Hand-over after the visit to the motor maker

They make small electric motors and want a 40 mm frame AC servo motor to sell to builders of small robot arms. It drives one axis through a separate gearbox and runs from a separate drive. They expect 10,000 a year at a middle price. They will pay for lasting tools, but coils must be wound on their present nozzle machines, and they have no clean room.

**Ratings:** 100 W from 48 V; 0.32 N m continuous at 3,000 rpm; 0.95 N m for 3 s; top speed 5,000 rpm. The motor is bolted to an aluminium plate of 200 x 200 x 6 mm or better, in air up to 40 °C. No holding brake is wanted.

**Gearbox side (fixed):** 30 mm h7 pilot, 2.5 mm high; two M4 screws in opposite corners on a 46 mm circle, put in from the motor's side; 8 mm h6 shaft standing out 25 mm, with a 3 x 3 x 16 key and an M3 thread in its end. The shaft must bear 70 N across at the middle of the key and 50 N along it. Gearbox lubricant reaches the mounting face.

**Room:** no more than 105 mm behind the mounting face. Cable outlets may stand up to 15 mm proud, on one side only. Under 600 g without cables.

**Drive side (fixed):** M4 ring terminals for the three phases and earth; a seven-pin GX16 cable connector for feedback. The drive gives 5 V and an RS-485 pair, and needs the angle within one turn as soon as it is switched on. Leads at least 450 mm long.

**Surroundings:** workshop dust and splashes, IP54 for the motor itself.

**Service:** power leads get damaged. A technician must be able to change one with hand tools and no soldering.

---

**What 0.32 N m asks of a 40 mm square**

The frame fixes the width, so torque has to come from the rotor's size and the current. With 2 mm of housing wall at the sides, a 36 mm stator fits. I take a 19.8 mm bore and a 34 mm stack. At a magnetic shear of 17 kPa in the gap that gives 2π x 0.0099² x 0.034 x 17,000 = 0.36 N m, enough for the rating and some drag.

An outer rotor would give more gap radius. But its coils would sit on a central hub that also has to hold shaft and bearings, and their heat could leave only through the hub's foot. With the coils outside, the heat goes straight into the housing, so the rotor runs inside.

I choose twelve slots and ten poles, one coil to a tooth, because short end turns save length. In a one-piece stator the openings between the tooth tips would be about 0.85 mm wide. The wire is 0.7 mm over its enamel, so no winding nozzle gets in. Each tooth is therefore its own stack, wound in the open. Twelve of them close by tongue and groove on a mandrel and are laser-welded.

Each coil has 17 turns of 0.63 mm wire, with four coils in series to a phase. The 2.6 mm tooth carries about 1.5 T, so a phase links 1.5 x 2.6 x 34 mm² x 68 turns x 0.933 = 0.0084 Wb, and about 0.0078 with the magnet warm. That is 1.5 x 5 x √2 x 0.0078 = 0.083 N m per ampere. At 4.2 A I get 0.35 N m, less an estimated 0.025 of drag. At 12.6 A I expect 1.0 less the same drag, allowing for some saturation. At 5,000 rpm (524 rad/s) the cold motor makes 0.0084 x 5 x 524 x √3 = 38 V between lines, under the 48 V supply.

**Where the heat goes**

A phase holds about 5.7 m of wire: 0.31 ohm cold, 0.41 warm. Copper loss is 3 x 4.2² x 0.41 = 22 W. I allow 8 W for iron, seal and bearings. At an estimated 1.6 K/W for the customer's plate, 30 W puts the frame at 88 °C and the winding near 99 °C. A 3 s peak adds 3 x 12.6² x 0.41 x 3 = 590 J to 48 g of copper, or 32 K. Class F insulation (155 °C) has room for that. Film lines the slots, and epoxy fills the spaces between coils and round the end turns.

The housing is shrunk on with 0.05 mm of interference. Heated to 160 °C, its 36 mm bore opens by 0.12 mm, so the stator drops in. At 88 °C aluminium outgrows steel by 0.027 mm and half the grip is gone, so a 2 mm pin through a corner also keys the stator.

**Rotor and bearings**

Ten separate magnets would each need placing. One sintered ring, 19 mm outside and 14.6 inside, is magnetised with ten poles after assembly. The gap is 0.4 mm, which leaves no useful room for a retaining can, and none is needed: at 5,000 rpm the hoop stress is about 7,500 x 5² = 0.19 MPa, against some 80 for sintered NdFeB. An elastic adhesive, cured hot, lets the steel core grow without splitting the ring.

The 70 N acts 21.5 mm ahead of the front bearing's middle, and the bearings are 58 mm apart. The front one carries 70 x 79.5 / 58 = 96 N and the rear one 26 N. I use a 698 in front and a 696 behind. The 696 is 15 mm across, so it passes through the stator already pressed on the shaft. The shaft, C45, is most stressed in bending at the 7.7 mm run-out groove, at the rear end of the front bearing's seat: 1,450 N mm / 44.8 mm³ = 32 MPa. A sharp groove can triple that to 97 MPa, against roughly 250 in fatigue.

Locking both bearings would load them as the frame warms, since aluminium outgrows steel by 0.04 mm over that span. Holding the shaft by a spring alone fails too: the wave washer gives 20 N and the shaft must take 50. So the front bearing is locked between a flange shoulder and a screwed retainer, with collar and circlip on the shaft, and the rear one slides against the washer.

**Body: four pieces along the axis**

The M4 screws come in from behind, so two corners must be open along the whole body while the flange keeps its full corners. A single casting for flange and housing would need draft: 1.25° over 52.5 mm takes 1.1 mm from a 2 mm wall. I extrude the housing in 6063, open corners included, and bore it. The short pieces (flange, retainer, rear shield, encoder cover) are die-cast in A380 and machined only at seats, threads, joints and holes.

Spigots centre flange and shield, and a 2 mm dowel clocks each. Two M2.5 screws hold each joint. The rear bearing's 26 N puts 1.5 N m on the flange joint, roughly 30 to 50 N a screw, depending on its direction.

**Feedback without a clean room**

An optical disc would have to be assembled clean. I use a 6 mm magnet magnetised across its diameter, in a brass hub on the shaft's end, read by an angle sensor (not in the model yet) on a 30 mm board. It gives the absolute angle at power-up. A moulded carrier centres the board on the shield.

**Leads and sealing**

A ring-shaped board joins the 24 coil ends and carries a keyed socket facing a window in the shield. The power cable plugs in there. Its earth core goes to a screwed tag beside the window, and one moulded hood with a gland covers both. The signal cable leaves through a potted elbow on the cover, where a crimped ferrule takes the pull.

O-rings seal both spigots and the retainer, and gaskets seal cover and outlets. Feet or collars at the screws set each gasket's squeeze to about a fifth. The shaft seal has its open side toward the gearbox and runs on a hardened track.

At this volume laminations are stamped and interlocked in the die, insulators and outlets are moulded, and round parts are turned. Bearings, magnets, O-rings, the shaft seal, cables, plugs and screws are bought.

**Building and changing a lead**

The wound ring is joined to its board and potted, then goes into the hot housing. The rotor is built into the flange and enters from the front. Shield, power lead, encoder and cover follow. To change a power lead, slacken the gland nut, undo the two outlet screws, slide the hood back along the cable, pull the plug and undo the earth screw. The new lead comes with its own outlet and gland.

**Check against the brief**

- Gearbox faces: met, pilot 29.99 x 2.5 mm, shaft 7.996 mm standing out 25. Screw access: met if the extrusion keeps within 0.26 mm, as an M4 head needs 3.5 mm beside its axis and has 3.76.
- Length: met, 91.8 mm of 105. Outlets: met, 13.3 mm of 15 proud at the gland nut, on one side.
- Mass: met on an estimate of 500 g against 600, to be weighed.
- Continuous torque: 0.323 N m calculated against 0.32, or 101 W against 100, to be tested. This is the thinnest margin in the motor.
- Peak torque: not shown. About 0.98 N m against 0.95 rests on guessed saturation, which needs a field calculation, then a test.
- 5,000 rpm (38 V of 48) and winding temperature (131 °C of 155): met on paper, to be tested.
- Encoder board's temperature: open. An estimated 95 °C is only 5 K under the drive's trip, so its heat path must be worked out and tested.
- Shaft loads: met for strength, the 50 N putting only 10 MPa on the circlip groove; bearing life is to be confirmed with the bearing supplier's ratings.
- Absolute angle, 5 V and RS-485: to be tested, as the encoder board's circuit is not designed yet. Terminals and connector: met. Leads: met, about 550 mm against 450.
- IP54 and the seal against gearbox lubricant: to be tested. The stator pin's hole comes through the housing corner and relies on the pin's press fit.
- Power lead change without soldering: met.
- Winding on the present machines, no clean room: met by the separate teeth and the magnetic sensor.
- Price: not costed.

One more point stays open. The four-core power lead has no wires for a sensor in the winding. The drive must limit current over time and trip on the temperature that the encoder board reports. The buyer has yet to say whether theirs can.

design.py (build123d, millimetres) builds the pieces and their assembly, and ends with product, the parts list, where each made piece names the folder of its shop programs. Its other words: bodies: what moves as one, the first standing still; joins: how the copies of a body hold; joints: a tree, each at 0 in the pose drawn; loose: taken away before the rest moves; flexible: thin and springy; cables: drawn only; order: each copy with the way it comes from, and how far; show: about six seconds of the product at work; part_of: the larger machine; yearly: how many are made in a year; spec: the ratings, loads, sizes and flows of such a product; drives: what moves each axis; tools: tool points with their payload. Part 1 of 2:

FILE: design.py
"""40 mm frame AC servo motor: 100 W, 48 V, 12 slots, 10 poles, magnetic absolute encoder."""

import functools
import math

from build123d import *


# The motor's pieces share one set of axes: z runs from the mounting face to the rear, x toward the outlets, y up.

# ---- Frame
FRAME = 40
HALF = FRAME / 2
CORNER_R = 3.5  # the two full corners
RELIEF, RELIEF_R, RELIEF_EDGE_R = 12.5, 3.5, 0.8  # the two corners that clear the mounting screws
FLANGE_T, HOUSING_L, SHIELD_L, COVER_L = 5.5, 52.5, 15, 18
GASKET_T, GASKET_GAP = 1, 0.8  # free and squeezed
HOUSING_Z = FLANGE_T
SHIELD_Z = HOUSING_Z + HOUSING_L
SHIELD_END = SHIELD_Z + SHIELD_L
COVER_Z = SHIELD_END + GASKET_GAP
DRAFT_OUT, DRAFT_IN, DRAFT_POCKET = 1.25, 2.5, 3  # die castings
CAST_R, MOULD_R = 0.5, 0.4  # inside corners
STOCK = 0.4  # left on castings for machining
LEAD = 0.3  # lead-in chamfers

# ---- Screws: clearance hole, tap drill, pitch
M2_CLEAR, M2_DRILL, M2_PITCH = 2.3, 1.6, 0.4
M25_CLEAR, M25_DRILL, M25_PITCH = 2.8, 2.05, 0.45
M3_DRILL, M3_PITCH = 2.5, 0.5
BODY_SCREWS = [(10, 17.5), (-10, -17.5)]
NOTCH_W, NOTCH_DEPTH = 5.4, 3.5
BODY_TAP, BODY_DRILL = 7, 8.5
COVER_SCREWS = [(16.3, 16.3), (-16.3, -16.3)]
COVER_STEP, COVER_STEP_R = 2.5, 3.1
COVER_FOOT_D = 5.2  # collars that stand on the shield and set the gasket's squeeze

# ---- Dowels, ISO 2338: one clocks the flange to the housing, one the shield, and one keys the stator
DOWEL_D, DOWEL_FIT, DOWEL_PLAY, DOWEL_ROOM = 2, 0.02, 0.1, 0.6  # tight in the housing, free in the mate, and the hole's depth beyond the pin
DOWEL_AT, DOWEL_L, DOWEL_OUT = (-17.5, -11), 6, 2.5
STATOR_PIN_ANGLE, STATOR_PIN_Z, STATOR_PIN_L, STATOR_PIN_OUT = 225, 46, 8, 0.5  # through a full corner into the keyway of one tooth

# ---- Mounting face of the 40 frame: pilot 30 h7, two M4 holes on PCD 46
PILOT_D, PILOT_H = 29.99, 2.5
MOUNT_PCD, MOUNT_HOLE, MOUNT_ANGLE, EAR_R = 46, 4.3, 135, 2

# ---- Bearings: bore, outside, width, inner ring's outside
FRONT_BEARING, FRONT_BEARING_Z = (8, 19, 6, 11.5), 3.5  # 698, locked
REAR_BEARING, REAR_BEARING_Z = (6, 15, 5, 8.9), 62  # 696, sliding
FRONT_BEARING_END = FRONT_BEARING_Z + FRONT_BEARING[2]
REAR_BEARING_END = REAR_BEARING_Z + REAR_BEARING[2]
WAVE_OD, WAVE_ID, WAVE_T, WAVE_H = 14.6, 11.6, 0.2, 0.9  # 1.5 high when free
CLIP_T, CLIP_GROOVE_D, CLIP_GROOVE_W = 0.8, 7.6, 0.9  # DIN 471 8 x 0.8
SEAL_OD, SEAL_W = 14, 4
SEAL_TRACK = (-4, 2.2)  # hardened under both lips

# ---- Spigots with their O-rings
SPIGOT_L, SPIGOT_PLAY = 3.2, 0.03
CORD, GROOVE_W, GROOVE_DEPTH, GROOVE_FROM = 1, 1.3, 0.8, 0.8
REAR_SPIGOT_L, REAR_GROOVE_FROM = 2.7, 0.5  # the shield's is shorter, to clear the pegs and coil ends of a stack that is a layer too long
FRONT_BORE = 35

# ---- Front flange and bearing retainer
RETAINER_D, RETAINER_PITCH, RETAINER_L, RETAINER_SINK = 27, 0.75, 4.8, 0.1
RETAINER_Z = -PILOT_H + RETAINER_SINK
POCKETS, POCKET_PCD, POCKET_D, POCKET_DEPTH = 10, 21.5, 3.5, 3  # for a pin spanner
NOSE_OD, NOSE_ID, SEAL_STOP_D = 18.6, 16.2, 11
NOSE_END = FRONT_BEARING_Z - RETAINER_Z
THREAD_FLOOR, THREAD_RELIEF = 3, 1.3
RETAINER_RING, RETAINER_RING_ROOM = (20, 1.5), (23.6, 1.2)  # the O-ring that shuts the way along the thread, and its room
FLANGE_HUB_D, FLANGE_HUB_END, FLANGE_SHOULDER_D = 23.5, 11, 16.4
FLANGE_WELL_D, FLANGE_WELL_Z, FLANGE_RIBS, RIB_T = 31.2, 5.2, 6, 1.6

# ---- Ratings of the winding
VOLTS, RATED_AMPS = 48, 4.2

# ---- Stator
SLOTS, LAYERS, SHEET_T = 12, 68, 0.5
STACK_Z, STACK_L = 15, LAYERS * SHEET_T
STACK_END = STACK_Z + STACK_L
STATOR_D, SHRINK_FIT, STATOR_BORE = 36, 0.05, 19.8  # the housing goes on at 160 C, and keeps half of its grip at 88 C
TOOTH_W, SHOE_W, SHOE_TIP_X, SHOE_X, YOKE_X, SLOT_R = 2.6, 4.3, 10.3, 10.6, 16, 0.25
TOOTH_EDGE = 180 / SLOTS
TOOTH_ANGLES = [(2 * k + 1) * TOOTH_EDGE for k in range(SLOTS)]
TONGUE_AT, TONGUE_R, TONGUE_PLAY = 17.15, 0.35, 0.03
SEAM_R, SEAM_DEPTH = 0.6, 0.2  # a groove that keeps the weld under the stator's back
TOOTH_KEYWAY_X = 17.4  # its floor
INTERLOCKS, INTERLOCK_D, INTERLOCK_H, INTERLOCK_FIT = [(12.5, 0), (16, 0)], 1, 0.25, 0.02
LINER_T, LINER_CUFF, PHASE_GAP = 0.2, 0.5, 0.2  # the gap lies between neighbouring coils
CROWN_H, CROWN_R, INNER_CHEEK_H, OUTER_CHEEK_H, BOBBIN_DRAFT = 1.2, 0.7, 2.6, 3.5, 0.5
OUTER_CHEEK_W = 8  # it passes the next tooth's tongue
BOBBIN_GATE_X, BOBBIN_GATE, GATE_STUB = 16.45, 0.8, 0.5  # on that cheek's side; the resin closes round its stub
BOBBIN_PEG_X, BOBBIN_PEG_D, BOBBIN_PEG_H, PEG_PLAY = 16.75, 1, 2, 0.05  # pegs that guide the connection board
COIL_X, COIL_BUILD = (SHOE_X + LINER_T, YOKE_X - LINER_T), 2  # 17 turns in nested layers of 7, 6 and 4
WIRE_D, COIL_END_AT, COIL_END_OUT = 0.7, (16, 2.1), 0.5  # 0.63 wire over its enamel, and where the bobbin's clips hold its ends
POTTING_D, POTTING_H = 34.8, 3.35
BOARD_T = 1
RING_OD, RING_ID, RING_Z, COIL_HOLE = 35, 18, STACK_END + OUTER_CHEEK_H, 1  # connection board

# ---- Power connector: its socket stands on the connection board and faces the window in the rear shield
POWER_SOCKET_X, POWER_SOCKET, POWER_SOCKET_LEG, PHASE_HOLE = 12.6, (4.2, 9.2, 4.8), (11.4, 0.8), 1.1  # leg: place and diameter
POWER_PLUG, POWER_PLUG_IN, PHASE_WAYS = (8.8, 7.6, 3.2), 3.4, {"U": 0, "V": 2.5, "W": -2.5}
PLUG_GRIP = 0.04

# ---- Rotor
SHAFT_D, SHAFT_OUT = 8, 25  # 8 h6 shaft end of the 40 frame
KEY_W, KEY_L, KEYWAY_DEPTH, KEY_FROM, KEY_ANGLE = 3, 16, 1.8, 2, 75
KEYWAY_W = KEY_W - 0.02  # P9, so that the key sits tight
END_TAP, END_DRILL = 6, 8  # M3 in the shaft's end
CENTRE_HOLES, RUN_OUT = (3.6, 2), 0.3
COLLAR_D, ROTOR_BORE, PRESS_FIT, JOURNAL_FIT, SHAFT_BACK_D = 10.5, 9, 0.03, 0.006, 8
SEAT_LAND, SEAT_RELIEF_D, SEAT_RAMP = 5, 8.8, 0.5  # the core grips on two lands: 7 kN to press, 8 N m at the loosest
MAGNET_D, CORE_D, GLUE = 19, 14.5, 0.025
MAGNET_BORE, MAGNET_L = CORE_D + 0.1, STACK_L - 0.4  # a glue line of 0.05, and end play, so that no ring is pressed onto it
BALANCE_T, BALANCE_D = 2.5, 18.5
BALANCE_HOLES, BALANCE_HOLE, BALANCE_PCD = 6, 1.5, 14  # opened up as balancing asks
COLLAR_END, ROTOR_END = STACK_Z - BALANCE_T, STACK_END + BALANCE_T
STUB_D, STUB_Z, SHAFT_END, FLAT_DEPTH, FLAT_L = 5, 72.5, 76.5, 0.5, 3.5

# ---- Rear shield
SHIELD_ROOM_D, SHIELD_FLOOR, SHIELD_HUB_D, SHIELD_HUB_Z, SHIELD_PASS_D = 32.4, 11.5, 19.6, 3.5, 11.4
SHIELD_SEAT_END = REAR_BEARING_END + WAVE_H - SHIELD_Z
CORNER_CORE_D, CORNER_CORE_DEPTH = 4.4, 7.5
WINDOW, WINDOW_R, SIDE_WALL = (5, 9), 1.6, 6  # along and across the motor, and the depth that clears the wall
EARTH_AT, EARTH_TURN, LOCK_WASHER_T = (-2.3, 6.7), -105, 0.6  # beside the window, under the power outlet
TAG_T, TAG_W, TAG_BEND, TAG_EYE, TAG_ANGLE = 0.3, 2.5, 3.5, 5.25, 45
RECESS_D, RECESS_DEPTH = 20, 1.2

# ---- Encoder
HUB_D, HUB_L, HUB_SCREW_Z = 10, 7, 2.2
SENSOR_MAGNET_D, SENSOR_MAGNET_T = 6, 2.5
CARRIER_D, CARRIER_BASE, CARRIER_H, CARRIER_WALL, CARRIER_HOLE, CARRIER_BOSS_D = 31.3, 2, 9, 1.4, 17, 4.8
ENCODER_D, ENCODER_PCD, ENCODER_ANGLES = 30, 25, (90, 225, 315)  # uneven, so that it fits one way only
ENCODER_Z = SHIELD_END + CARRIER_H
BOARD_PEG_ANGLES, BOARD_PEG_HOLE, BOARD_PEG_H, PEG_RIB_W = (10, 190), 1.5, 1.6, 1.8  # they centre the sensor
CARRIER_PEG_HOLE, CARRIER_PEG_H = 2, 1.4  # it clocks the carrier in the shield
GATE_FLAT_X = 15.2  # a flat on the carrier's base keeps the gate's stub off the cover
SOCKET_AT, SOCKET, BOARD_PLUG, BOARD_PLUG_IN = (3, 5.5), (5.35, 7, 3.4), (5.6, 5.8, 2.4), 3.6  # Pico-Clasp, 5 ways
BOARD_PLUG_WAYS = (-2, -1, 0, 1, 2)
COVER_ROOM_D, COVER_WALL = 31.6, 2  # leaves the gasket a land inside the screw notches

# ---- Cable outlets. Their own axes: z out of the side face, x toward the shaft, y up
PAD_X, PAD_W = 19.3, 23  # the flat that they seat on
PLATE, PLATE_T, PLATE_R = (15, 22), 2.2, 1
OUTLET_SCREWS = [(4.8, 8.5), (-4.8, -8.5)]
OUTLET_TAP, OUTLET_DRILL, ELBOW_TAP, ELBOW_DRILL = 3.7, 4.5, 4.4, 5  # all blind
FOOT_R, FOOT_PLAY = 1.9, 0.2  # feet under the screws set the gaskets' squeeze
POWER_Z, SIGNAL_Z = SHIELD_Z + SHIELD_L / 2, COVER_Z + COVER_L / 2
BLOCK_H, BLOCK_WALL, BLOCK_STEP, BLOCK_NARROW, BLOCK_FRONT, BLOCK_R = 12.9, 1.6, 2.2, 6, 9, 1.2
GLAND_H, GLAND_COLLAR_D, GLAND_COLLAR_END = 6.7, 11.2, 12.8
GLAND_D, GLAND_PITCH, GLAND_END, GLAND_BORE = 10, 1, 18.5, 6.5  # M10 x 1
GLAND_RELIEF_D, GLAND_RELIEF_W = 8.7, 1.5
NUT_D, NUT_L, NUT_FROM, NUT_RIBS, NUT_RIB_D, NUT_RIB_W, NUT_RIB_L, NUT_DOME = 12, 11.5, 13.1, 10, 12.8, 1.8, 7.5, 2.5
NUT_THREAD_L, NUT_SEAT = 7, 9.4
BUSH_OD, BUSH_ID, BUSH_L, BUSH_SQUEEZE = 8.8, 6, 4.8, 0.4
JACKET_END = 12
ELBOW_AT, ELBOW_ANGLE, ELBOW_H, ELBOW_R, ELBOW_L = (-3, 6), -56, 4, 4.4, 15.5
ELBOW_PLATE_T, ELBOW_GASKET_T, ELBOW_GAP = 2.8, 1.8, 1.4  # the gasket free and squeezed
ELBOW_ROOM_R, ELBOW_ROOM_L, ELBOW_NECK_D, ELBOW_JACKET_END = 3.55, 8.5, 6.3, 3
FERRULE_D, FERRULE_WALL, FERRULE_L, FERRULE_WAIST = 7, 0.4, 4, 5.3  # crimped 0.35 a side into the jacket
SIGNAL_HOLE, GROMMET_BORE, GROMMET_L = 5.6, 3.8, 6.2
SLACK_R, SLACK_Z = 12.5, ENCODER_Z + 5.7  # a turn of wire that lets the cover come off

# ---- Shipping sleeve
SLEEVE_Z, SLEEVE_L, SLEEVE_WALL, SLEEVE_RIM_D, SLEEVE_FLARE = -2.8, 22.6, 0.9, 15.5, 2
SLEEVE_PLAY, SLEEVE_CROWN_R, SLEEVE_CROWN_AT = 0.1, 2.8, 2.7

# ---- Cables and their ends
POWER_D, SIGNAL_D, CORE_WIRE_D, SIGNAL_WIRE_D = 6.2, 6, 1.7, 0.8
CORE_SPREAD, SIGNAL_SPREAD = 1.2, 0.8  # from a cable's middle to its cores
PLUG_L, PLUG_SHELL_D, PLUG_BODY_D, PLUG_THREAD_D, PLUG_BORE = 42.5, 17.4, 13.6, 16, 13  # GX16
PLUG_PINS, PLUG_PIN_PCD, PLUG_INSERT_Z, PLUG_INSERT_L = 6, 7.6, 24, 9  # six pins round a seventh
PLUG_CLAMP_L, PLUG_CLAMP_SPAN, PLUG_CLAMP_EAR, PLUG_SADDLE_GAP = 5.5, 10, 1.2, 1
PLUG_GROOVE_Z, PLUG_GROOVE_W, PLUG_KEY_R = 33, 0.6, 1
PLUG_SLEEVE_D, PLUG_SLEEVE_OUT = 7, 7
PLUG_SHELL_Z, PLUG_SHELL_END, KNURL_L, KNURL_ROWS, KNURL_TEETH, KNURL_DEPTH = 21.5, 35.5, 8.4, 7, 36, 0.13
SHRINK_D, SHRINK_L, SHRINK_TAIL_D, SHRINK_TAIL_L, SHRINK_BEND, SHRINK_WALL = 7.4, 27, 5.1, 11, 14, 0.45
LUG_SLEEVE_D, LUG_SLEEVE_L, LUG_BARREL_D, LUG_T, LUG_RING_D, LUG_HOLE, LUG_RING_Z = 5.2, 10.5, 3.3, 0.7, 6.6, 4.3, 16.8  # for M4
MARKER_D, MARKER_L, MARKER_OFFSET = 5.8, 4.4, 1.4

BOTTOM = (Align.CENTER, Align.CENTER, Align.MIN)


def polar(radius, angle):
    return radius * math.cos(math.radians(angle)), radius * math.sin(math.radians(angle))


def slope(length, angle):
    return length * math.tan(math.radians(angle))


def outline(corners, plane=Plane.XY):
    """A sketch through corners (x, y) or (x, y, radius)."""
    with BuildSketch() as sketch:
        Polygon(*[corner[:2] for corner in corners], align=None)
        for x, y, radius in (corner for corner in corners if len(corner) == 3):
            fillet(sketch.vertices().sort_by_distance((x, y, 0))[0], radius)
    face = sketch.sketch.face()
    return plane * (face if face.normal_at().Z > 0 else -face)


def section(corners):
    """Half a section, as (radius, z), to revolve about z."""
    return outline(corners, Plane.XZ)


def half_turn(corners):
    """Completes an outline that repeats after half a turn."""
    return corners + [(-x, -y, *radius) for x, y, *radius in corners]


def mirrored(corners):
    """Completes an outline that is symmetric about x."""
    return corners + [(x, -y, *radius) for x, y, *radius in reversed(corners)]


def drafted(corners, foot, height, angle):
    """A prism on z = foot whose sides lean in by the angle."""
    base = Plane.XY.offset(foot)
    with BuildPart() as prism:
        extrude(outline(corners, base), height)
        draft(prism.faces().filter_by(Plane.XY, reverse=True), base, math.copysign(angle, height))
    return prism.part


def inside_corners(part):
    """The sharp hollow edges, which a die or mould wants rounded."""
    faces = {}
    for face in part.faces():
        for edge in face.edges():
            faces.setdefault(edge, []).append(face)

    def sharp(edge):
        normals = [face.normal_at(edge @ 0.5) for face in faces.get(edge, [])]
        return len(normals) == 2 and normals[0].dot(normals[1]) < 0.8

    return part.edges().filter_by(lambda edge: sharp(edge) and edge.is_interior)


def drilled(diameter, depth, drill, drill_depth):
    """Half the section of a blind tapped hole that runs toward -z."""
    point = slope(drill / 2, 31)
    return section([(0, 0), (diameter / 2, 0), (diameter / 2, -depth), (drill / 2, -depth), (drill / 2, -drill_depth), (0, -drill_depth - point)])


def tapped_hole(diameter, depth, drill, drill_depth):
    with BuildPart() as hole:
        revolve(drilled(diameter, depth, drill, drill_depth), Axis.Z)
    return hole.part


def blind_hole(diameter, depth):
    """It runs toward -z and ends in the drill's point."""
    with BuildPart() as hole:
        revolve(section([(0, 0), (diameter / 2, 0), (diameter / 2, -depth), (0, -depth - slope(diameter / 2, 31))]), Axis.Z)
    return hole.part


def peg(diameter, height):
    """It stands on z = 0, with a lead-in at its tip."""
    r = diameter / 2
    with BuildPart() as post:
        revolve(section([(0, 0), (r, 0), (r, height - 0.5), (r - 0.2, height), (0, height)]), Axis.Z)
    return post.part


def screw_notches(z):
    """The two pockets for the body screws' heads, open to the sides."""
    with BuildSketch(Plane.XY.offset(z)) as notches:
        for x, y in BODY_SCREWS:
            with Locations((x, y + math.copysign(NOTCH_W / 2, y))):
                SlotOverall(2 * NOTCH_W, NOTCH_W, rotation=90)
    return notches.sketch


def corner_pads(screws, radius, play=0):
    """A pad round each screw that runs out over its corner."""
    with BuildSketch() as pads:
        with Locations(*[(x + math.copysign(radius, x), y + math.copysign(radius, y)) for x, y in screws]):
            RectangleRounded(4 * radius + 2 * play, 4 * radius + 2 * play, radius + play)
    return pads.sketch


def side_plane(z, x=PAD_X):
    """The axes of an outlet that sits at z."""
    return Plane(origin=(x, 0, z), x_dir=(0, 0, -1), z_dir=(1, 0, 0))


FRAME_OUTLINE = half_turn([(HALF, HALF, CORNER_R), (-RELIEF, HALF, RELIEF_EDGE_R), (-RELIEF, RELIEF, RELIEF_R), (-HALF, RELIEF, RELIEF_EDGE_R)])
FLANGE_OUTLINE = half_turn([(HALF, HALF, CORNER_R), (-HALF, HALF, EAR_R)])
MOUNT_HOLES = [polar(MOUNT_PCD / 2, MOUNT_ANGLE + turn) for turn in (0, 180)]
ENCODER_HOLES = [polar(ENCODER_PCD / 2, angle) for angle in ENCODER_ANGLES]
BOARD_PEGS = [polar(ENCODER_PCD / 2, angle) for angle in BOARD_PEG_ANGLES]
CARRIER_PEG = BOARD_PEGS[1]
DOWEL_SEAT = (DOWEL_D - DOWEL_FIT, DOWEL_L - DOWEL_OUT + DOWEL_ROOM)
DOWEL_MATE = (DOWEL_D + DOWEL_PLAY, DOWEL_OUT + DOWEL_ROOM)


def spigot_cut(bore, face, way, end=SPIGOT_L, groove_from=GROOVE_FROM):
    """The room that the lathe clears round a spigot for that bore: joint face, O-ring groove and lead-in."""
    r, groove = (bore - SPIGOT_PLAY) / 2, bore / 2 - GROOVE_DEPTH
    steps = [(FRAME, 0), (r, 0), (r, groove_from), (groove, groove_from), (groove, groove_from + GROOVE_W), (r, groove_from + GROOVE_W),
             (r, end - LEAD), (r - LEAD, end), (FRAME, end)]
    return [(radius, face + way * along) for radius, along in steps]


# ---------------------------------------------------------------- Front flange

RING_FLOOR = RETAINER_Z + RETAINER_L + RETAINER_RING_ROOM[1]
FLANGE_FACE_CUT = [(PILOT_D / 2 - LEAD, -PILOT_H), (PILOT_D / 2, -PILOT_H + LEAD), (PILOT_D / 2, 0), (FRAME, 0), (FRAME, -PILOT_H)]
FLANGE_BORE = [(RETAINER_D / 2, -PILOT_H), (RETAINER_D / 2, THREAD_FLOOR - THREAD_RELIEF), (RETAINER_D / 2 + 0.1, THREAD_FLOOR - THREAD_RELIEF),
               (RETAINER_D / 2 + 0.1, THREAD_FLOOR), (RETAINER_RING_ROOM[0] / 2, THREAD_FLOOR), (RETAINER_RING_ROOM[0] / 2, RING_FLOOR),
               (FRONT_BEARING[1] / 2 + LEAD, RING_FLOOR), (FRONT_BEARING[1] / 2, RING_FLOOR + LEAD),
               (FRONT_BEARING[1] / 2, FRONT_BEARING_END), (FLANGE_SHOULDER_D / 2, FRONT_BEARING_END), (FLANGE_SHOULDER_D / 2, FLANGE_HUB_END)]
FLANGE_PARTING = FLANGE_T + STOCK


@functools.cache
def flange_casting():
    spigot_end, hub, well = FLANGE_T + SPIGOT_L, FLANGE_HUB_D / 2, FLANGE_WELL_D / 2
    thread, seat, shoulder = (RETAINER_D - 1.1 * RETAINER_PITCH) / 2 - STOCK, FRONT_BEARING[1] / 2 - STOCK, FLANGE_SHOULDER_D / 2 - STOCK
    with BuildPart() as casting:
        add(drafted(FLANGE_OUTLINE, FLANGE_PARTING, -FLANGE_T - 2 * STOCK, DRAFT_OUT))
        revolve(section([(0, -PILOT_H), (PILOT_D / 2 + STOCK - 0.1, -PILOT_H), (PILOT_D / 2 + STOCK, -STOCK), (0, -STOCK)]), Axis.Z)
        revolve(section([(0, FLANGE_PARTING), (FRONT_BORE / 2 + STOCK, FLANGE_PARTING), (FRONT_BORE / 2 + STOCK - 0.1, spigot_end), (0, spigot_end)]), Axis.Z)
        revolve(section([(hub, spigot_end), (hub + 0.25, FLANGE_WELL_Z, 0.8), (well - 0.25, FLANGE_WELL_Z, 0.8), (well, spigot_end)]), Axis.Z, mode=Mode.SUBTRACT)
        revolve(section([(0, spigot_end), (hub, spigot_end), (hub - 0.15, FLANGE_HUB_END), (0, FLANGE_HUB_END)]), Axis.Z)
        with BuildSketch(Plane.XY.offset(FLANGE_WELL_Z - 0.2)):
            with PolarLocations((hub + well) / 2, FLANGE_RIBS):
                Rectangle(well - hub + 1, RIB_T)
        extrude(amount=SPIGOT_L, taper=DRAFT_POCKET)
        revolve(section([(0, -PILOT_H), (thread + 0.15, -PILOT_H), (thread - 0.15, THREAD_FLOOR - STOCK), (seat + 0.15, THREAD_FLOOR - STOCK),
                         (seat - 0.2, FRONT_BEARING_END - STOCK), (shoulder, FRONT_BEARING_END - STOCK), (shoulder + 0.15, FLANGE_HUB_END), (0, FLANGE_HUB_END)]),
                Axis.Z, mode=Mode.SUBTRACT)
        fillet(inside_corners(casting.part), CAST_R)
        extrude(screw_notches(-STOCK), NOTCH_DEPTH + STOCK, taper=DRAFT_POCKET, mode=Mode.SUBTRACT)
    return casting.part


def make_front_flange():
    dowel_hole = blind_hole(*DOWEL_MATE)
    with BuildPart() as flange:
        add(flange_casting())
        for cut in (FLANGE_FACE_CUT, spigot_cut(FRONT_BORE, FLANGE_T, 1), [(0, -PILOT_H), *FLANGE_BORE, (0, FLANGE_HUB_END)]):
            revolve(section(cut), Axis.Z, mode=Mode.SUBTRACT)
        with Locations(*MOUNT_HOLES):
            Hole(MOUNT_HOLE / 2)
        with Locations(*BODY_SCREWS):
            Hole(M25_CLEAR / 2)
        with Locations((*DOWEL_AT, FLANGE_T)):
            add(dowel_hole, mode=Mode.SUBTRACT)
    return flange.part


RETAINER_BORE = [(SEAL_OD / 2 + LEAD, 0), (SEAL_OD / 2, LEAD), (SEAL_OD / 2, SEAL_W), (SEAL_STOP_D / 2, SEAL_W), (SEAL_STOP_D / 2, RETAINER_L)]
RETAINER_OUTSIDE = [(NOSE_ID / 2, RETAINER_L), (NOSE_ID / 2, NOSE_END), (NOSE_OD / 2, NOSE_END), (NOSE_OD / 2, RETAINER_L),
                    (RETAINER_D / 2 - 0.5, RETAINER_L), (RETAINER_D / 2, RETAINER_L - 0.5), (RETAINER_D / 2, 0)]


def spanner_pockets():
    with BuildPart() as pockets:
        with BuildSketch():
            with PolarLocations(POCKET_PCD / 2, POCKETS):
                Circle(POCKET_D / 2)
        extrude(amount=POCKET_DEPTH, taper=2 * DRAFT_IN)
        fillet(pockets.edges().group_by(Axis.Z)[-1], CAST_R)
    return pockets.part


def make_bearing_retainer():
    with BuildPart() as retainer:
        revolve(section(RETAINER_BORE + RETAINER_OUTSIDE), Axis.Z)
        add(spanner_pockets(), mode=Mode.SUBTRACT)
    return retainer.part


# ---------------------------------------------------------------- Housing and stator

STATOR_STOP = STACK_Z - HOUSING_Z
HOUSING_BORE = [(STATOR_D / 2 + 0.2, HOUSING_L), (STATOR_D / 2, HOUSING_L - 0.5), (STATOR_D / 2, STATOR_STOP), (FRONT_BORE / 2, STATOR_STOP),
                (FRONT_BORE / 2, 0.5), (FRONT_BORE / 2 + 0.2, 0)]


STATOR_PIN = Plane(origin=(*polar(STATOR_D / 2 - STATOR_PIN_OUT, STATOR_PIN_ANGLE), STATOR_PIN_Z - HOUSING_Z), z_dir=(*polar(1, STATOR_PIN_ANGLE), 0))


def make_housing():
    hole, dowel_hole = tapped_hole(2.5, BODY_TAP, M25_DRILL, BODY_DRILL), blind_hole(*DOWEL_SEAT)
    with BuildPart() as housing:
        extrude(outline(FRAME_OUTLINE), HOUSING_L)
        revolve(section([(0, HOUSING_L), *HOUSING_BORE, (0, 0)]), Axis.Z, mode=Mode.SUBTRACT)
        for end in (Location((0, 0, 0), (180, 0, 0)), Location((0, 0, HOUSING_L))):
            with Locations(*[Pos(place) * end for place in BODY_SCREWS]):
                add(hole, mode=Mode.SUBTRACT)
            with Locations(Pos(DOWEL_AT) * end):
                add(dowel_hole, mode=Mode.SUBTRACT)
        with BuildSketch(STATOR_PIN):
            Circle(DOWEL_SEAT[0] / 2)
        extrude(amount=HALF, mode=Mode.SUBTRACT)
    return housing.part


def tooth_outline():
    """One tooth with its share of the yoke: a tongue on one edge, a groove on the other, a keyway in its back."""
    with BuildSketch() as tooth:
        add(outline(mirrored([(STATOR_BORE / 2 - 1, SHOE_W / 2), (SHOE_TIP_X, SHOE_W / 2, SLOT_R), (SHOE_X, TOOTH_W / 2, SLOT_R), (YOKE_X, TOOTH_W / 2, SLOT_R),
                              (YOKE_X, slope(YOKE_X, TOOTH_EDGE)), polar(HALF, TOOTH_EDGE)])))
        Circle((STATOR_D + SHRINK_FIT) / 2, mode=Mode.INTERSECT)
        Circle(STATOR_BORE / 2, mode=Mode.SUBTRACT)
        with Locations(polar(TONGUE_AT, TOOTH_EDGE)):
            Circle(TONGUE_R)
        with Locations(polar(TONGUE_AT, -TOOTH_EDGE)):
            Circle(TONGUE_R + TONGUE_PLAY, mode=Mode.SUBTRACT)
        with Locations(*[polar(STATOR_D / 2 + SEAM_R - SEAM_DEPTH, side * TOOTH_EDGE) for side in (-1, 1)]):
            Circle(SEAM_R, mode=Mode.SUBTRACT)
        with Locations((TOOTH_KEYWAY_X, 0)):
            RectangleRounded(DOWEL_D, DOWEL_D + DOWEL_PLAY, SLOT_R, align=(Align.MIN, Align.CENTER), mode=Mode.SUBTRACT)
    return tooth.sketch


def make_lamination():
    """Two half-sheared studs stand up from it; the die presses them into the pits of the next layer."""
    with BuildPart() as lamination:
        extrude(tooth_outline(), SHEET_T)
        with Locations(*INTERLOCKS):
            Cylinder(INTERLOCK_D / 2, INTERLOCK_H, align=BOTTOM, mode=Mode.SUBTRACT)
            with Locations((0, 0, SHEET_T)):
                Cylinder((INTERLOCK_D + INTERLOCK_FIT) / 2, INTERLOCK_H, align=BOTTOM)
    return lamination.part


def make_end_lamination():
    """The last layer of a stack is pierced in place of the studs, so that the next stack parts from it."""
    with BuildPart() as lamination:
        extrude(tooth_outline(), SHEET_T)
        with Locations(*INTERLOCKS):
            Hole(INTERLOCK_D / 2)
    return lamination.part


def slot_edge(x):
    """How far a tooth's liner, bobbin and coil may reach toward its neighbour."""
    return slope(x, TOOTH_EDGE) - PHASE_GAP / 2


def make_slot_liner():
    """A channel of film that lines one side of a tooth, with a cuff past each end of the stack; z = 0 is its middle."""
    (inner, outer), flank = COIL_X, TOOTH_W / 2
    shoe_tip, yoke_tip = slot_edge(SHOE_X), OUTER_CHEEK_W / 2
    with BuildPart() as liner:
        extrude(outline([(SHOE_X, shoe_tip), (SHOE_X, flank, 2 * LINER_T), (YOKE_X, flank, 2 * LINER_T), (YOKE_X, yoke_tip), (outer, yoke_tip),
                         (outer, flank + LINER_T, LINER_T), (inner, flank + LINER_T, LINER_T), (inner, shoe_tip)]), STACK_L / 2 + LINER_CUFF, both=True)
    return liner.part


COIL_CORE_W = TOOTH_W + 2 * LINER_T
COIL_ENDS = [(COIL_END_AT[0], side * COIL_END_AT[1]) for side in (-1, 1)]
# The bobbin's two cheeks before they are trimmed to the stator's circles: outline and height
CHEEKS = [(mirrored([(x, slot_edge(x)) for x in (STATOR_BORE / 2 - 1, COIL_X[0])]), INNER_CHEEK_H),
          (mirrored([(x, OUTER_CHEEK_W / 2) for x in (COIL_X[1], STATOR_D / 2)]), OUTER_CHEEK_H)]


def cuff_room():
    """The rebates under the half bobbin that take the liners' cuffs."""
    with BuildPart() as room:
        with BuildSketch():
            with Locations(((SHOE_X + YOKE_X) / 2, 0)):
                Rectangle(YOKE_X - SHOE_X, HALF)
                Rectangle(YOKE_X - SHOE_X, TOOTH_W, mode=Mode.SUBTRACT)
        extrude(amount=LINER_CUFF)
    return room.part


def make_half_bobbin():
    """It caps one end of a tooth, with studs in the stack's pits. At the rear its clips hold the coil's ends and its peg the connection board."""
    inner, outer = COIL_X
    guide = peg(BOBBIN_PEG_D, BOBBIN_PEG_H)
    with BuildPart() as bobbin:
        with Locations(((inner + outer) / 2, 0)):
            Box(outer - inner + 0.2, COIL_CORE_W, CROWN_H, align=BOTTOM)
        fillet(bobbin.edges().filter_by(Axis.X).group_by(Axis.Z)[-1], CROWN_R)
        for corners, height in CHEEKS:
            add(drafted(corners, 0, height, BOBBIN_DRAFT))
        lean, bore = slope(OUTER_CHEEK_H, BOBBIN_DRAFT), STATOR_BORE / 2 + PEG_PLAY
        revolve(section([(bore, 0), (POTTING_D / 2, 0), (POTTING_D / 2 - lean, OUTER_CHEEK_H), (bore + lean, OUTER_CHEEK_H)]), Axis.Z, mode=Mode.INTERSECT)
        add(cuff_room(), mode=Mode.SUBTRACT)
        with Locations(*[(x, y, CROWN_H) for x, y in COIL_ENDS]):
            Cylinder(WIRE_D / 2, OUTER_CHEEK_H, align=BOTTOM, mode=Mode.SUBTRACT)
        with Locations((BOBBIN_PEG_X, 0, OUTER_CHEEK_H)):
            add(guide)
        with BuildSketch():
            with Locations(*INTERLOCKS):
                Circle((INTERLOCK_D - PEG_PLAY) / 2)
        extrude(amount=PEG_PLAY - INTERLOCK_H)
    return bobbin.part


def coil_envelope():
    """The outside of a winding: three layers deep toward the yoke, and clear of its neighbour toward the shoe."""
    (inner, outer), flank = COIL_X, COIL_CORE_W / 2
    full = (flank + COIL_BUILD + PHASE_GAP / 2) / slope(1, TOOTH_EDGE)
    with BuildPart() as envelope:
        for x, build in ((inner, slot_edge(inner) - flank), (full, COIL_BUILD), (outer, COIL_BUILD)):
            with BuildSketch(Plane.YZ.offset(x)):
                with Locations((0, STACK_L / 2)):
                    RectangleRounded(COIL_CORE_W + 2 * build, STACK_L + 2 * (CROWN_H + build), CROWN_R + build)
        loft(ruled=True)
    return envelope.part


def make_coil():
    """The winding of one tooth with its two stripped ends; z = 0 is the stack's front."""
    with BuildPart() as coil:
        add(coil_envelope())
        with BuildSketch(Plane.YZ):
            with Locations((0, STACK_L / 2)):
                RectangleRounded(COIL_CORE_W, STACK_L + 2 * CROWN_H, CROWN_R)
        extrude(amount=HALF, mode=Mode.SUBTRACT)
        chamfer([edge for face in coil.faces().filter_by(Plane.YZ) for edge in face.inner_wires()[0].edges()], LINER_T)
        with BuildSketch(Plane.XY.offset(STACK_L + CROWN_H)):
            with Locations(*COIL_ENDS):
                Circle(WIRE_D / 2)
        extrude(amount=OUTER_CHEEK_H - CROWN_H + BOARD_T + COIL_END_OUT)
    return coil.part


def make_potting():
    """Resin between the coils and round the end turns; z = 0 is the stack's front."""
    inner, outer = COIL_X
    with BuildPart() as tooth:
        add(coil_envelope())
        for corners, height in CHEEKS:
            extrude(outline(corners, Plane.XY.offset(-height)), STACK_L + 2 * height)
        with Locations(*[(x, y, STACK_L + CROWN_H) for x, y in COIL_ENDS]):
            Cylinder(WIRE_D / 2, OUTER_CHEEK_H, align=BOTTOM)
        with Locations(FLIP, Pos(0, 0, STACK_L)), Locations((BOBBIN_GATE_X, OUTER_CHEEK_W / 2)):
            Box(BOBBIN_GATE + 2 * PEG_PLAY, 2 * GATE_STUB, BOBBIN_GATE + PEG_PLAY, align=BOTTOM)
    with BuildPart() as potting:
        with BuildSketch(Plane.XY.offset(-POTTING_H)):
            Circle(POTTING_D / 2)
            Circle(STATOR_BORE / 2, mode=Mode.SUBTRACT)
        extrude(amount=STACK_L + 2 * POTTING_H)
        with BuildSketch():
            Circle(HALF)
            RegularPolygon(outer, SLOTS, major_radius=False, mode=Mode.SUBTRACT)
            RegularPolygon(inner, SLOTS, major_radius=False)
        extrude(amount=STACK_L, mode=Mode.SUBTRACT)
        with PolarLocations(0, SLOTS, start_angle=TOOTH_EDGE):
            add(tooth.part, mode=Mode.SUBTRACT)
    return potting.part


COIL_PADS = [tuple(Vector(end).rotate(Axis.Z, angle))[:2] for angle in TOOTH_ANGLES for end in COIL_ENDS]
PHASE_PADS = {phase: (POWER_SOCKET_LEG[0], y) for phase, y in PHASE_WAYS.items()}


def connection_outline():
    """A ring with a notch for each bobbin's peg."""
    notch = BOBBIN_PEG_D + 2 * PEG_PLAY
    with BuildSketch() as ring:
        Circle(RING_OD / 2)
        Circle(RING_ID / 2, mode=Mode.SUBTRACT)
        with PolarLocations(BOBBIN_PEG_X + notch / 2, SLOTS, start_angle=TOOTH_EDGE):
            SlotCenterToCenter(notch, notch, mode=Mode.SUBTRACT)
    return ring.sketch


def make_connection_board():
    with BuildPart() as board:
        extrude(connection_outline(), BOARD_T)
        with Locations(*COIL_PADS):
            Hole(COIL_HOLE / 2)
        with Locations(*PHASE_PADS.values()):
            Hole(PHASE_HOLE / 2)
    return board.part


# ---------------------------------------------------------------- Rotor

# The shaft's steps, as (diameter, front, rear); all seats and journals are ground
NOSE = (SHAFT_D - 0.004, -SHAFT_OUT, FRONT_BEARING_Z - CLIP_GROOVE_W)
FRONT_JOURNAL = (FRONT_BEARING[0] + JOURNAL_FIT, FRONT_BEARING_Z, FRONT_BEARING_END)
COLLAR = (COLLAR_D, FRONT_BEARING_END, COLLAR_END)
ROTOR_SEAT = (ROTOR_BORE + PRESS_FIT, COLLAR_END, ROTOR_END + 2 * LEAD)
SHAFT_BACK = (SHAFT_BACK_D, ROTOR_SEAT[2], REAR_BEARING_Z)
REAR_JOURNAL = (REAR_BEARING[0] + JOURNAL_FIT, REAR_BEARING_Z, REAR_BEARING_END + 2 * LEAD)
SHAFT_NECK = (REAR_BEARING[0] - 0.2, REAR_JOURNAL[2], STUB_Z)
STUB = (STUB_D - 0.02, STUB_Z, SHAFT_END)
# Grooves, as (diameter, front): the circlip's, and a run-out for the wheel at four shoulders
SHAFT_GROOVES = [(CLIP_GROOVE_D, NOSE[2]), (FRONT_BEARING[0] - RUN_OUT, FRONT_BEARING_END - CLIP_GROOVE_W), (ROTOR_BORE - RUN_OUT, COLLAR_END),
                 (REAR_BEARING[0] - RUN_OUT, REAR_BEARING_Z), (STUB_D - RUN_OUT, STUB_Z)]
FRONT_LAND, REAR_LAND = (ROTOR_SEAT[0], COLLAR_END, STACK_Z + SEAT_LAND), (ROTOR_SEAT[0], STACK_END - SEAT_LAND, ROTOR_SEAT[2])
SEAT_RELIEF = [(ROTOR_SEAT[0] / 2, REAR_LAND[1]), (SEAT_RELIEF_D / 2, REAR_LAND[1] - SEAT_RAMP), (SEAT_RELIEF_D / 2, FRONT_LAND[2] + SEAT_RAMP), (ROTOR_SEAT[0] / 2, FRONT_LAND[2])]
KEY_Z = -SHAFT_OUT + KEY_FROM + KEY_L / 2


def shaft_front(stock=0):
    """From the output end to the collar."""
    nose, journal = NOSE[0] / 2 + stock, FRONT_JOURNAL[0] / 2 + stock
    return [(nose - 0.5 - stock, -SHAFT_OUT), (nose, -SHAFT_OUT + 0.5 + stock), (nose, NOSE[2]), (journal, FRONT_JOURNAL[1]), (journal, COLLAR[1]), (COLLAR_D / 2, COLLAR[1]), (COLLAR_D / 2, COLLAR[2])]


def shaft_rear(stock=0):
    """From the encoder end to the collar."""
    stub, neck, journal, back, seat = STUB[0] / 2 + stock, SHAFT_NECK[0] / 2, REAR_JOURNAL[0] / 2 + stock, SHAFT_BACK[0] / 2, ROTOR_SEAT[0] / 2 + stock
    return [(stub - LEAD - stock, SHAFT_END), (stub, SHAFT_END - LEAD - stock), (stub, STUB_Z), (neck, STUB_Z), (neck, REAR_JOURNAL[2]), (journal, REAR_JOURNAL[2] - LEAD - 3 * stock),
            (journal, REAR_JOURNAL[1]), (back, REAR_JOURNAL[1]), (back, ROTOR_SEAT[2]), (seat - 0.2 - stock, ROTOR_SEAT[2]), (seat, ROTOR_SEAT[2] - 0.5 - 2.5 * stock), (seat, COLLAR_END)]


def make_shaft():
    """Keyway and flat face +x."""
    hole = tapped_hole(3, END_TAP, M3_DRILL, END_DRILL)
    with BuildPart() as shaft:
        revolve(section([(0, -SHAFT_OUT), *shaft_front(), *reversed(shaft_rear()), (0, SHAFT_END)]), Axis.Z)
        revolve(section(SEAT_RELIEF), Axis.Z, mode=Mode.SUBTRACT)
        for diameter, z in SHAFT_GROOVES:
            revolve(section([(diameter / 2, z), (COLLAR_D, z), (COLLAR_D, z + CLIP_GROOVE_W), (diameter / 2, z + CLIP_GROOVE_W)]), Axis.Z, mode=Mode.SUBTRACT)
        with BuildSketch(Plane.YZ.offset(SHAFT_D / 2 - KEYWAY_DEPTH)):
            with Locations((0, KEY_Z)):
                SlotOverall(KEY_L, KEYWAY_W, rotation=90)
        extrude(amount=KEY_W, mode=Mode.SUBTRACT)
        with Locations((STUB_D / 2 - FLAT_DEPTH, 0, SHAFT_END)):
            Box(1, STUB_D, FLAT_L, align=(Align.MIN, Align.CENTER, Align.MAX), mode=Mode.SUBTRACT)
        with Locations(Location((0, 0, -SHAFT_OUT), (180, 0, 0))):
            add(hole, mode=Mode.SUBTRACT)
        for diameter, z, way in zip(CENTRE_HOLES, (-SHAFT_OUT, SHAFT_END), (1, -1)):
            revolve(section([(0, z), (diameter / 2, z), (0, z + way * slope(diameter / 2, 60))]), Axis.Z, mode=Mode.SUBTRACT)
    return shaft.part


def bush_profile(bore, outside, length):
    """A plain bush with a lead-in at both mouths."""
    r = bore / 2
    return [(r + LEAD, 0), (outside / 2, 0), (outside / 2, length), (r + LEAD, length), (r, length - LEAD), (r, LEAD)]


def make_rotor_core():
    with BuildPart() as core:
        revolve(section(bush_profile(ROTOR_BORE, CORE_D, STACK_L)), Axis.Z)
        chamfer(core.edges().filter_by(GeomType.CIRCLE).group_by(SortBy.RADIUS)[-1], LEAD)
    return core.part


def make_balance_ring():
    with BuildPart() as ring:
        revolve(section(bush_profile(ROTOR_BORE, BALANCE_D, BALANCE_T)), Axis.Z)
        with PolarLocations(BALANCE_PCD / 2, BALANCE_HOLES):
            Hole(BALANCE_HOLE / 2)
    return ring.part


def make_magnet():
    """One sintered ring, ground inside and outside. Its ten poles are magnetised on the finished rotor."""
    with BuildPart() as magnet:
        revolve(section(bush_profile(MAGNET_BORE, MAGNET_D, MAGNET_L)), Axis.Z)
    return magnet.part


HUB_BORE = [(SENSOR_MAGNET_D / 2 + GLUE + 0.2, HUB_L), (SENSOR_MAGNET_D / 2 + GLUE, HUB_L - 0.2), (SENSOR_MAGNET_D / 2 + GLUE, HUB_L - SENSOR_MAGNET_T),
            (STUB_D / 2, HUB_L - SENSOR_MAGNET_T), (STUB_D / 2, 0.2), (STUB_D / 2 + 0.2, 0)]


def make_magnet_hub():
    with BuildPart() as hub:
        revolve(section([*HUB_BORE, (HUB_D / 2, 0), (HUB_D / 2, HUB_L - LEAD), (HUB_D / 2 - LEAD, HUB_L)]), Axis.Z)
        with BuildSketch(Plane.YZ):
            with Locations((0, HUB_SCREW_Z)):
                Circle(1)
        extrude(amount=HUB_D, mode=Mode.SUBTRACT)
    return hub.part


def make_key():
    with BuildPart() as key:
        with BuildSketch():
            SlotOverall(KEY_L, KEY_W)
        extrude(amount=KEY_W)
        chamfer(key.edges().filter_by(Plane.XY), 0.2)
    return key.part


def egg(skin):
    """The outline of a soft cap that is drawn over shaft and key."""
    shaft, crown = SHAFT_D / 2 + skin, SLEEVE_CROWN_R + skin
    touch = math.degrees(math.acos((shaft - crown) / SLEEVE_CROWN_AT))
    x, y = polar(crown, touch)
    with BuildSketch() as sketch:
        Circle(shaft)
        with Locations((SLEEVE_CROWN_AT, 0)):
            Circle(crown)
        add(outline(mirrored([polar(shaft, touch), (SLEEVE_CROWN_AT + x, y)])))
    return sketch.sketch


def make_shaft_sleeve():
    """Soft cap with a flared mouth at z = 0, raised over the key toward +x. It narrows until it grips."""
    mouth, wall = SHAFT_D / 2 + SLEEVE_PLAY, SLEEVE_WALL
    with BuildPart() as sleeve:
        extrude(egg(SLEEVE_PLAY + wall), -SLEEVE_L - wall, taper=0.55)
        fillet(sleeve.edges().group_by(Axis.Z)[0], 1.5 * wall)
        revolve(section([(0, 0), (SLEEVE_RIM_D / 2, 0), (SLEEVE_RIM_D / 2, -wall), (mouth + wall - 0.1, -wall, SLEEVE_FLARE), (mouth + wall - 0.3, -3 * SLEEVE_FLARE), (0, -3 * SLEEVE_FLARE)]), Axis.Z)
        extrude(egg(SLEEVE_PLAY), -SLEEVE_L, taper=0.55, mode=Mode.SUBTRACT)
        revolve(section([(0, 0), (mouth + 1.5, 0), (mouth - 0.5, -2), (0, -2)]), Axis.Z, mode=Mode.SUBTRACT)
    return sleeve.part


# ---------------------------------------------------------------- Rear shield, encoder and cover

SHIELD_SPIGOT_CUT = spigot_cut(STATOR_D, 0, -1, REAR_SPIGOT_L, REAR_GROOVE_FROM)
SHIELD_SEAT = [(REAR_BEARING[1] / 2 + LEAD, SHIELD_HUB_Z), (REAR_BEARING[1] / 2 + 0.005, SHIELD_HUB_Z + LEAD), (REAR_BEARING[1] / 2 + 0.005, SHIELD_SEAT_END), (0, SHIELD_SEAT_END)]
SHIELD_BACK = [(0, SHIELD_L - RECESS_DEPTH), (RECESS_D / 2, SHIELD_L - RECESS_DEPTH), (RECESS_D / 2, SHIELD_L - LEAD), (RECESS_D / 2 + LEAD, SHIELD_L), (FRAME, SHIELD_L)]


@functools.cache
def shield_casting():
    room, hub, seat, back = SHIELD_ROOM_D / 2, SHIELD_HUB_D / 2, REAR_BEARING[1] / 2 - STOCK, SHIELD_L + STOCK
    with BuildPart() as casting:
        add(drafted(FRAME_OUTLINE, -STOCK, SHIELD_L + 2 * STOCK, DRAFT_OUT))
        revolve(section([(0, -REAR_SPIGOT_L), (STATOR_D / 2 + STOCK - 0.1, -REAR_SPIGOT_L), (STATOR_D / 2 + STOCK, -STOCK), (0, -STOCK)]), Axis.Z)
        revolve(section([(0, -REAR_SPIGOT_L), (room, -REAR_SPIGOT_L), (room - slope(SHIELD_FLOOR + REAR_SPIGOT_L, DRAFT_IN), SHIELD_FLOOR, 1),
                         (hub + slope(SHIELD_FLOOR - SHIELD_HUB_Z, DRAFT_POCKET), SHIELD_FLOOR, 1), (hub, SHIELD_HUB_Z), (seat + 0.15, SHIELD_HUB_Z),
                         (seat - 0.2, SHIELD_SEAT_END - STOCK), (SHIELD_PASS_D / 2, SHIELD_SEAT_END - STOCK),
                         (SHIELD_PASS_D / 2 + 0.25, SHIELD_L - RECESS_DEPTH + STOCK), (RECESS_D / 2 - STOCK - 0.1, SHIELD_L - RECESS_DEPTH + STOCK),
                         (RECESS_D / 2 - STOCK, back), (0, back)]), Axis.Z, mode=Mode.SUBTRACT)
        with BuildSketch(Plane.XY.offset(-STOCK)):
            with Locations(*COVER_SCREWS):
                Circle(CORNER_CORE_D / 2)
        extrude(amount=CORNER_CORE_DEPTH + STOCK, taper=DRAFT_POCKET, mode=Mode.SUBTRACT)
        fillet(inside_corners(casting.part), CAST_R)
        extrude(screw_notches(back), -NOTCH_DEPTH - STOCK, taper=DRAFT_POCKET, mode=Mode.SUBTRACT)
    return casting.part


def make_rear_shield():
    dowel_hole, peg_hole = blind_hole(*DOWEL_MATE), blind_hole(CARRIER_PEG_HOLE, CARRIER_PEG_H + DOWEL_ROOM)
    outlet_hole = tapped_hole(2, OUTLET_TAP, M2_DRILL, OUTLET_DRILL)
    side = side_plane(POWER_Z - SHIELD_Z)
    with BuildPart() as shield:
        add(shield_casting())
        for cut in (SHIELD_SPIGOT_CUT, [(0, SHIELD_HUB_Z), *SHIELD_SEAT], [*SHIELD_BACK, (FRAME, SHIELD_L + 1), (0, SHIELD_L + 1)]):
            revolve(section(cut), Axis.Z, mode=Mode.SUBTRACT)
        with Locations(*BODY_SCREWS):
            Hole(M25_CLEAR / 2)
        with Locations(*COVER_SCREWS):
            Hole(2.5 / 2)
        with Locations(*ENCODER_HOLES):
            Hole(2 / 2)
        with Locations(Location((*DOWEL_AT, 0), (180, 0, 0))):
            add(dowel_hole, mode=Mode.SUBTRACT)
        with Locations((*CARRIER_PEG, SHIELD_L)):
            add(peg_hole, mode=Mode.SUBTRACT)
        with BuildSketch(side):
            Rectangle(SHIELD_L + 2, PAD_W)
        extrude(amount=1, mode=Mode.SUBTRACT)
        with BuildSketch(side):
            RectangleRounded(*WINDOW, WINDOW_R)
            with Locations(EARTH_AT):
                Circle(2.5 / 2)
        extrude(amount=-SIDE_WALL, mode=Mode.SUBTRACT)
        with Locations(side), Locations(*OUTLET_SCREWS):
            add(outlet_hole, mode=Mode.SUBTRACT)
    return shield.part

def make_encoder_carrier():
    """Its spigot centres it in the shield and a peg clocks it; its base centres the cover; its rim carries the board on two more pegs."""
    spigot, base, rim = (RECESS_D - PEG_PLAY) / 2, CARRIER_D / 2, ENCODER_D / 2
    inside = rim - CARRIER_WALL
    board_peg, shield_peg = peg(BOARD_PEG_HOLE - PEG_PLAY, BOARD_PEG_H), peg(CARRIER_PEG_HOLE - PEG_PLAY, CARRIER_PEG_H)
    with BuildPart() as carrier:
        revolve(section([(CARRIER_HOLE / 2, 0.2 - RECESS_DEPTH), (spigot - LEAD, 0.2 - RECESS_DEPTH), (spigot, 0.2 + LEAD - RECESS_DEPTH), (spigot, 0), (base, 0),
                         (base - 0.05, CARRIER_BASE), (rim + 0.1, CARRIER_BASE + 1), (rim, CARRIER_H), (inside, CARRIER_H),
                         (inside - 0.12, CARRIER_BASE, 0.5), (CARRIER_HOLE / 2 + 0.05, CARRIER_BASE)]), Axis.Z)
        extrude(section([(GATE_FLAT_X, 0), (base, 0), (base, CARRIER_BASE + 1), (GATE_FLAT_X - 0.05, CARRIER_BASE + 1)]), rim, both=True, mode=Mode.SUBTRACT)
        with BuildSketch(Plane.XY.offset(CARRIER_BASE - 0.5)):
            with Locations(*ENCODER_HOLES):
                Circle(CARRIER_BOSS_D / 2 + 0.1)
            for angle in BOARD_PEG_ANGLES:
                with Locations(polar(ENCODER_PCD / 2 + PEG_RIB_W / 3, angle)):
                    SlotCenterToCenter(2 * PEG_RIB_W / 3, PEG_RIB_W + 0.2, rotation=angle)
        extrude(amount=CARRIER_H - CARRIER_BASE + 0.5, taper=1)
        with Locations(*[(x, y, CARRIER_H) for x, y in BOARD_PEGS]):
            add(board_peg)
        with Locations(Location((*CARRIER_PEG, 0), (180, 0, 0))):
            add(shield_peg)
        with BuildSketch():
            with Locations(*ENCODER_HOLES):
                Circle(M2_CLEAR / 2 + 0.08)
        extrude(amount=CARRIER_H, taper=0.5, mode=Mode.SUBTRACT)
    return carrier.part


def make_encoder_board():
    with BuildPart() as board:
        Cylinder(ENCODER_D / 2, BOARD_T, align=BOTTOM)
        with Locations(*ENCODER_HOLES):
            Hole(M2_CLEAR / 2)
        with Locations(*BOARD_PEGS):
            Hole(BOARD_PEG_HOLE / 2)
    return board.part


COVER_SEAT = COVER_L - COVER_STEP


@functools.cache
def cover_casting():
    room, depth = COVER_ROOM_D / 2, COVER_L - COVER_WALL
    with BuildPart() as casting:
        add(drafted(FRAME_OUTLINE, 0, COVER_L, DRAFT_OUT))
        with BuildSketch():
            with Locations(*COVER_SCREWS):
                Circle(COVER_FOOT_D / 2)
        extrude(amount=-GASKET_GAP, taper=DRAFT_POCKET)
        revolve(section([(0, 0), (room, 0), (room - slope(depth, DRAFT_IN), depth, 1), (0, depth)]), Axis.Z, mode=Mode.SUBTRACT)
        extrude(Plane.XY.offset(COVER_L) * corner_pads(COVER_SCREWS, COVER_STEP_R), -COVER_STEP, taper=DRAFT_POCKET, mode=Mode.SUBTRACT)
        with BuildSketch(Plane.XY.offset(-GASKET_GAP)):
            with Locations(*COVER_SCREWS):
                Circle(M25_CLEAR / 2 + slope(COVER_SEAT + GASKET_GAP, 1.5))
        extrude(amount=COVER_SEAT + GASKET_GAP, taper=1.5, mode=Mode.SUBTRACT)
    return casting.part


def make_encoder_cover():
    elbow_hole = tapped_hole(2, ELBOW_TAP, M2_DRILL, ELBOW_DRILL)
    side = side_plane(SIGNAL_Z - COVER_Z)
    with BuildPart() as cover:
        add(cover_casting())
        with BuildSketch(side):
            Rectangle(COVER_L + 2, PAD_W)
        extrude(amount=1, mode=Mode.SUBTRACT)
        with BuildSketch(side):
            with Locations(ELBOW_AT):
                Circle(SIGNAL_HOLE / 2)
        extrude(amount=-8, mode=Mode.SUBTRACT)
        with Locations(side), Locations(*OUTLET_SCREWS):
            add(elbow_hole, mode=Mode.SUBTRACT)
    return cover.part


def make_cover_gasket():
    with BuildPart() as gasket:
        with BuildSketch():
            add(outline(FRAME_OUTLINE))
            offset(amount=-0.1)
            Circle(COVER_ROOM_D / 2, mode=Mode.SUBTRACT)
            with Locations(*COVER_SCREWS):
                Circle(COVER_FOOT_D / 2 + 0.05, mode=Mode.SUBTRACT)
        extrude(amount=GASKET_T)
    return gasket.part


# ---------------------------------------------------------------- Cable outlets

def outlet_plate():
    with BuildSketch() as plate:
        RectangleRounded(*PLATE, PLATE_R)
        with Locations(*OUTLET_SCREWS):
            Circle(M2_CLEAR / 2, mode=Mode.SUBTRACT)
    return plate.sketch


def outlet_feet():
    with BuildSketch() as feet:
        add(outlet_plate())
        add(corner_pads(OUTLET_SCREWS, FOOT_R), mode=Mode.INTERSECT)
    return feet.sketch


def gasket_outline():
    """The plate's, without the two corners where its feet stand."""
    with BuildSketch() as gasket:
        RectangleRounded(*PLATE, PLATE_R)
        add(corner_pads(OUTLET_SCREWS, FOOT_R, FOOT_PLAY), mode=Mode.SUBTRACT)
    return gasket.sketch


def block_outline():
    """The power outlet's hood, stepped at the two screws."""
    x, y, narrow, step = PLATE[0] / 2, PLATE[1] / 2, BLOCK_NARROW, BLOCK_STEP
    return [(BLOCK_FRONT, -narrow), (BLOCK_FRONT, narrow), (step, narrow), (step, y), (-x, y), (-x, -narrow), (-step, -narrow), (-step, -y), (x, -y), (x, -narrow)]


ROOM_FRONT = PLATE[0] / 2 - BLOCK_WALL


def room_outline():
    """It stays a wall's width inside the plate all round."""
    y, narrow, step = PLATE[1] / 2 - BLOCK_WALL, BLOCK_NARROW - BLOCK_WALL, BLOCK_STEP - BLOCK_WALL
    return half_turn([(ROOM_FRONT, narrow), (step, narrow), (step, y), (-ROOM_FRONT, y)])


def outlet_room():
    return drafted(room_outline(), 0, BLOCK_H - BLOCK_WALL, 1)


GLAND_AXIS = Plane(origin=(0, 0, GLAND_H), x_dir=(0, 1, 0), z_dir=(1, 0, 0))


def outlet_moulding():
    root = BLOCK_FRONT - BLOCK_WALL + 0.3
    with BuildPart() as outlet:
        add(drafted(block_outline(), 0, BLOCK_H, 1))
        fillet(outlet.faces().sort_by(Axis.Z)[-1].edges(), BLOCK_R)
        extrude(outlet_plate(), PLATE_T)
        with BuildSketch(GLAND_AXIS.offset(root)):
            Circle(GLAND_COLLAR_D / 2)
        extrude(amount=GLAND_COLLAR_END - root, taper=1)
        with BuildSketch(GLAND_AXIS.offset(GLAND_COLLAR_END)):
            Circle(GLAND_D / 2)
        extrude(amount=GLAND_END - GLAND_COLLAR_END)
        chamfer(outlet.edges().group_by(Axis.X)[-1], 0.5)
        add(outlet_room(), mode=Mode.SUBTRACT)
        with BuildSketch(GLAND_AXIS.offset(GLAND_END)):
            Circle(GLAND_BORE / 2 + 0.1)
        extrude(amount=ROOM_FRONT - GLAND_END - 0.5, taper=0.6, mode=Mode.SUBTRACT)
        fillet(inside_corners(outlet.part).filter_by(GeomType.LINE), MOULD_R)
        extrude(outlet_feet(), -GASKET_GAP)
    return outlet.part


def make_power_outlet():
    with BuildPart() as outlet:
        add(outlet_moulding())
        with BuildSketch(GLAND_AXIS.offset(GLAND_COLLAR_END)):
            Circle(GLAND_D / 2)
            Circle(GLAND_RELIEF_D / 2, mode=Mode.SUBTRACT)
        extrude(amount=GLAND_RELIEF_W, mode=Mode.SUBTRACT)
    return outlet.part


def nut_moulding():
    """z = 0 is its open end."""
    r, core = NUT_D / 2, (GLAND_D - GLAND_PITCH) / 2
    with BuildPart() as nut:
        revolve(section([(0, 0), (r + 0.1, 0), (r - 0.1, NUT_L, NUT_DOME), (0, NUT_L)]), Axis.Z)
        with BuildSketch():
            with PolarLocations(NUT_RIB_D / 2 - 0.6, NUT_RIBS, start_angle=180 / NUT_RIBS):
                RectangleRounded(1.3, NUT_RIB_W, 0.35)
        extrude(amount=NUT_RIB_L, taper=0.6)
        revolve(section([(0, 0), (core + 0.05, 0), (core - 0.05, NUT_SEAT, MOULD_R), (GLAND_BORE / 2, NUT_SEAT + 0.6), (GLAND_BORE / 2, NUT_L), (0, NUT_L)]), Axis.Z, mode=Mode.SUBTRACT)
    return nut.part


def make_gland_nut():
    with BuildPart() as nut:
        add(nut_moulding())
        Cylinder(GLAND_D / 2, NUT_THREAD_L, align=BOTTOM, mode=Mode.SUBTRACT)
    return nut.part


def make_gland_bush():
    with BuildPart() as bush:
        revolve(section([(BUSH_ID / 2, 0), (BUSH_OD / 2, 0), (BUSH_OD / 2, BUSH_L - 0.2), (BUSH_ID / 2, BUSH_L + 0.5)]), Axis.Z)
    return bush.part


ELBOW_PLACE = Location((*ELBOW_AT, 0), (0, 0, ELBOW_ANGLE))


def arch(radius, length):
    """A vault along x with a round end at the origin."""
    with BuildSketch(Plane.YZ) as half:
        with BuildLine():
            Polyline((0, ELBOW_H + radius), (0, 0), (radius + slope(ELBOW_H, 1), 0), (radius, ELBOW_H))
            RadiusArc((radius, ELBOW_H), (0, ELBOW_H + radius), -radius)
        make_face()
    with BuildPart() as vault:
        extrude(half.sketch, length, dir=(1, 0, 0))
        mirror(about=Plane.XZ)
        revolve(half.sketch, Axis.Z, 180)
    return vault.part
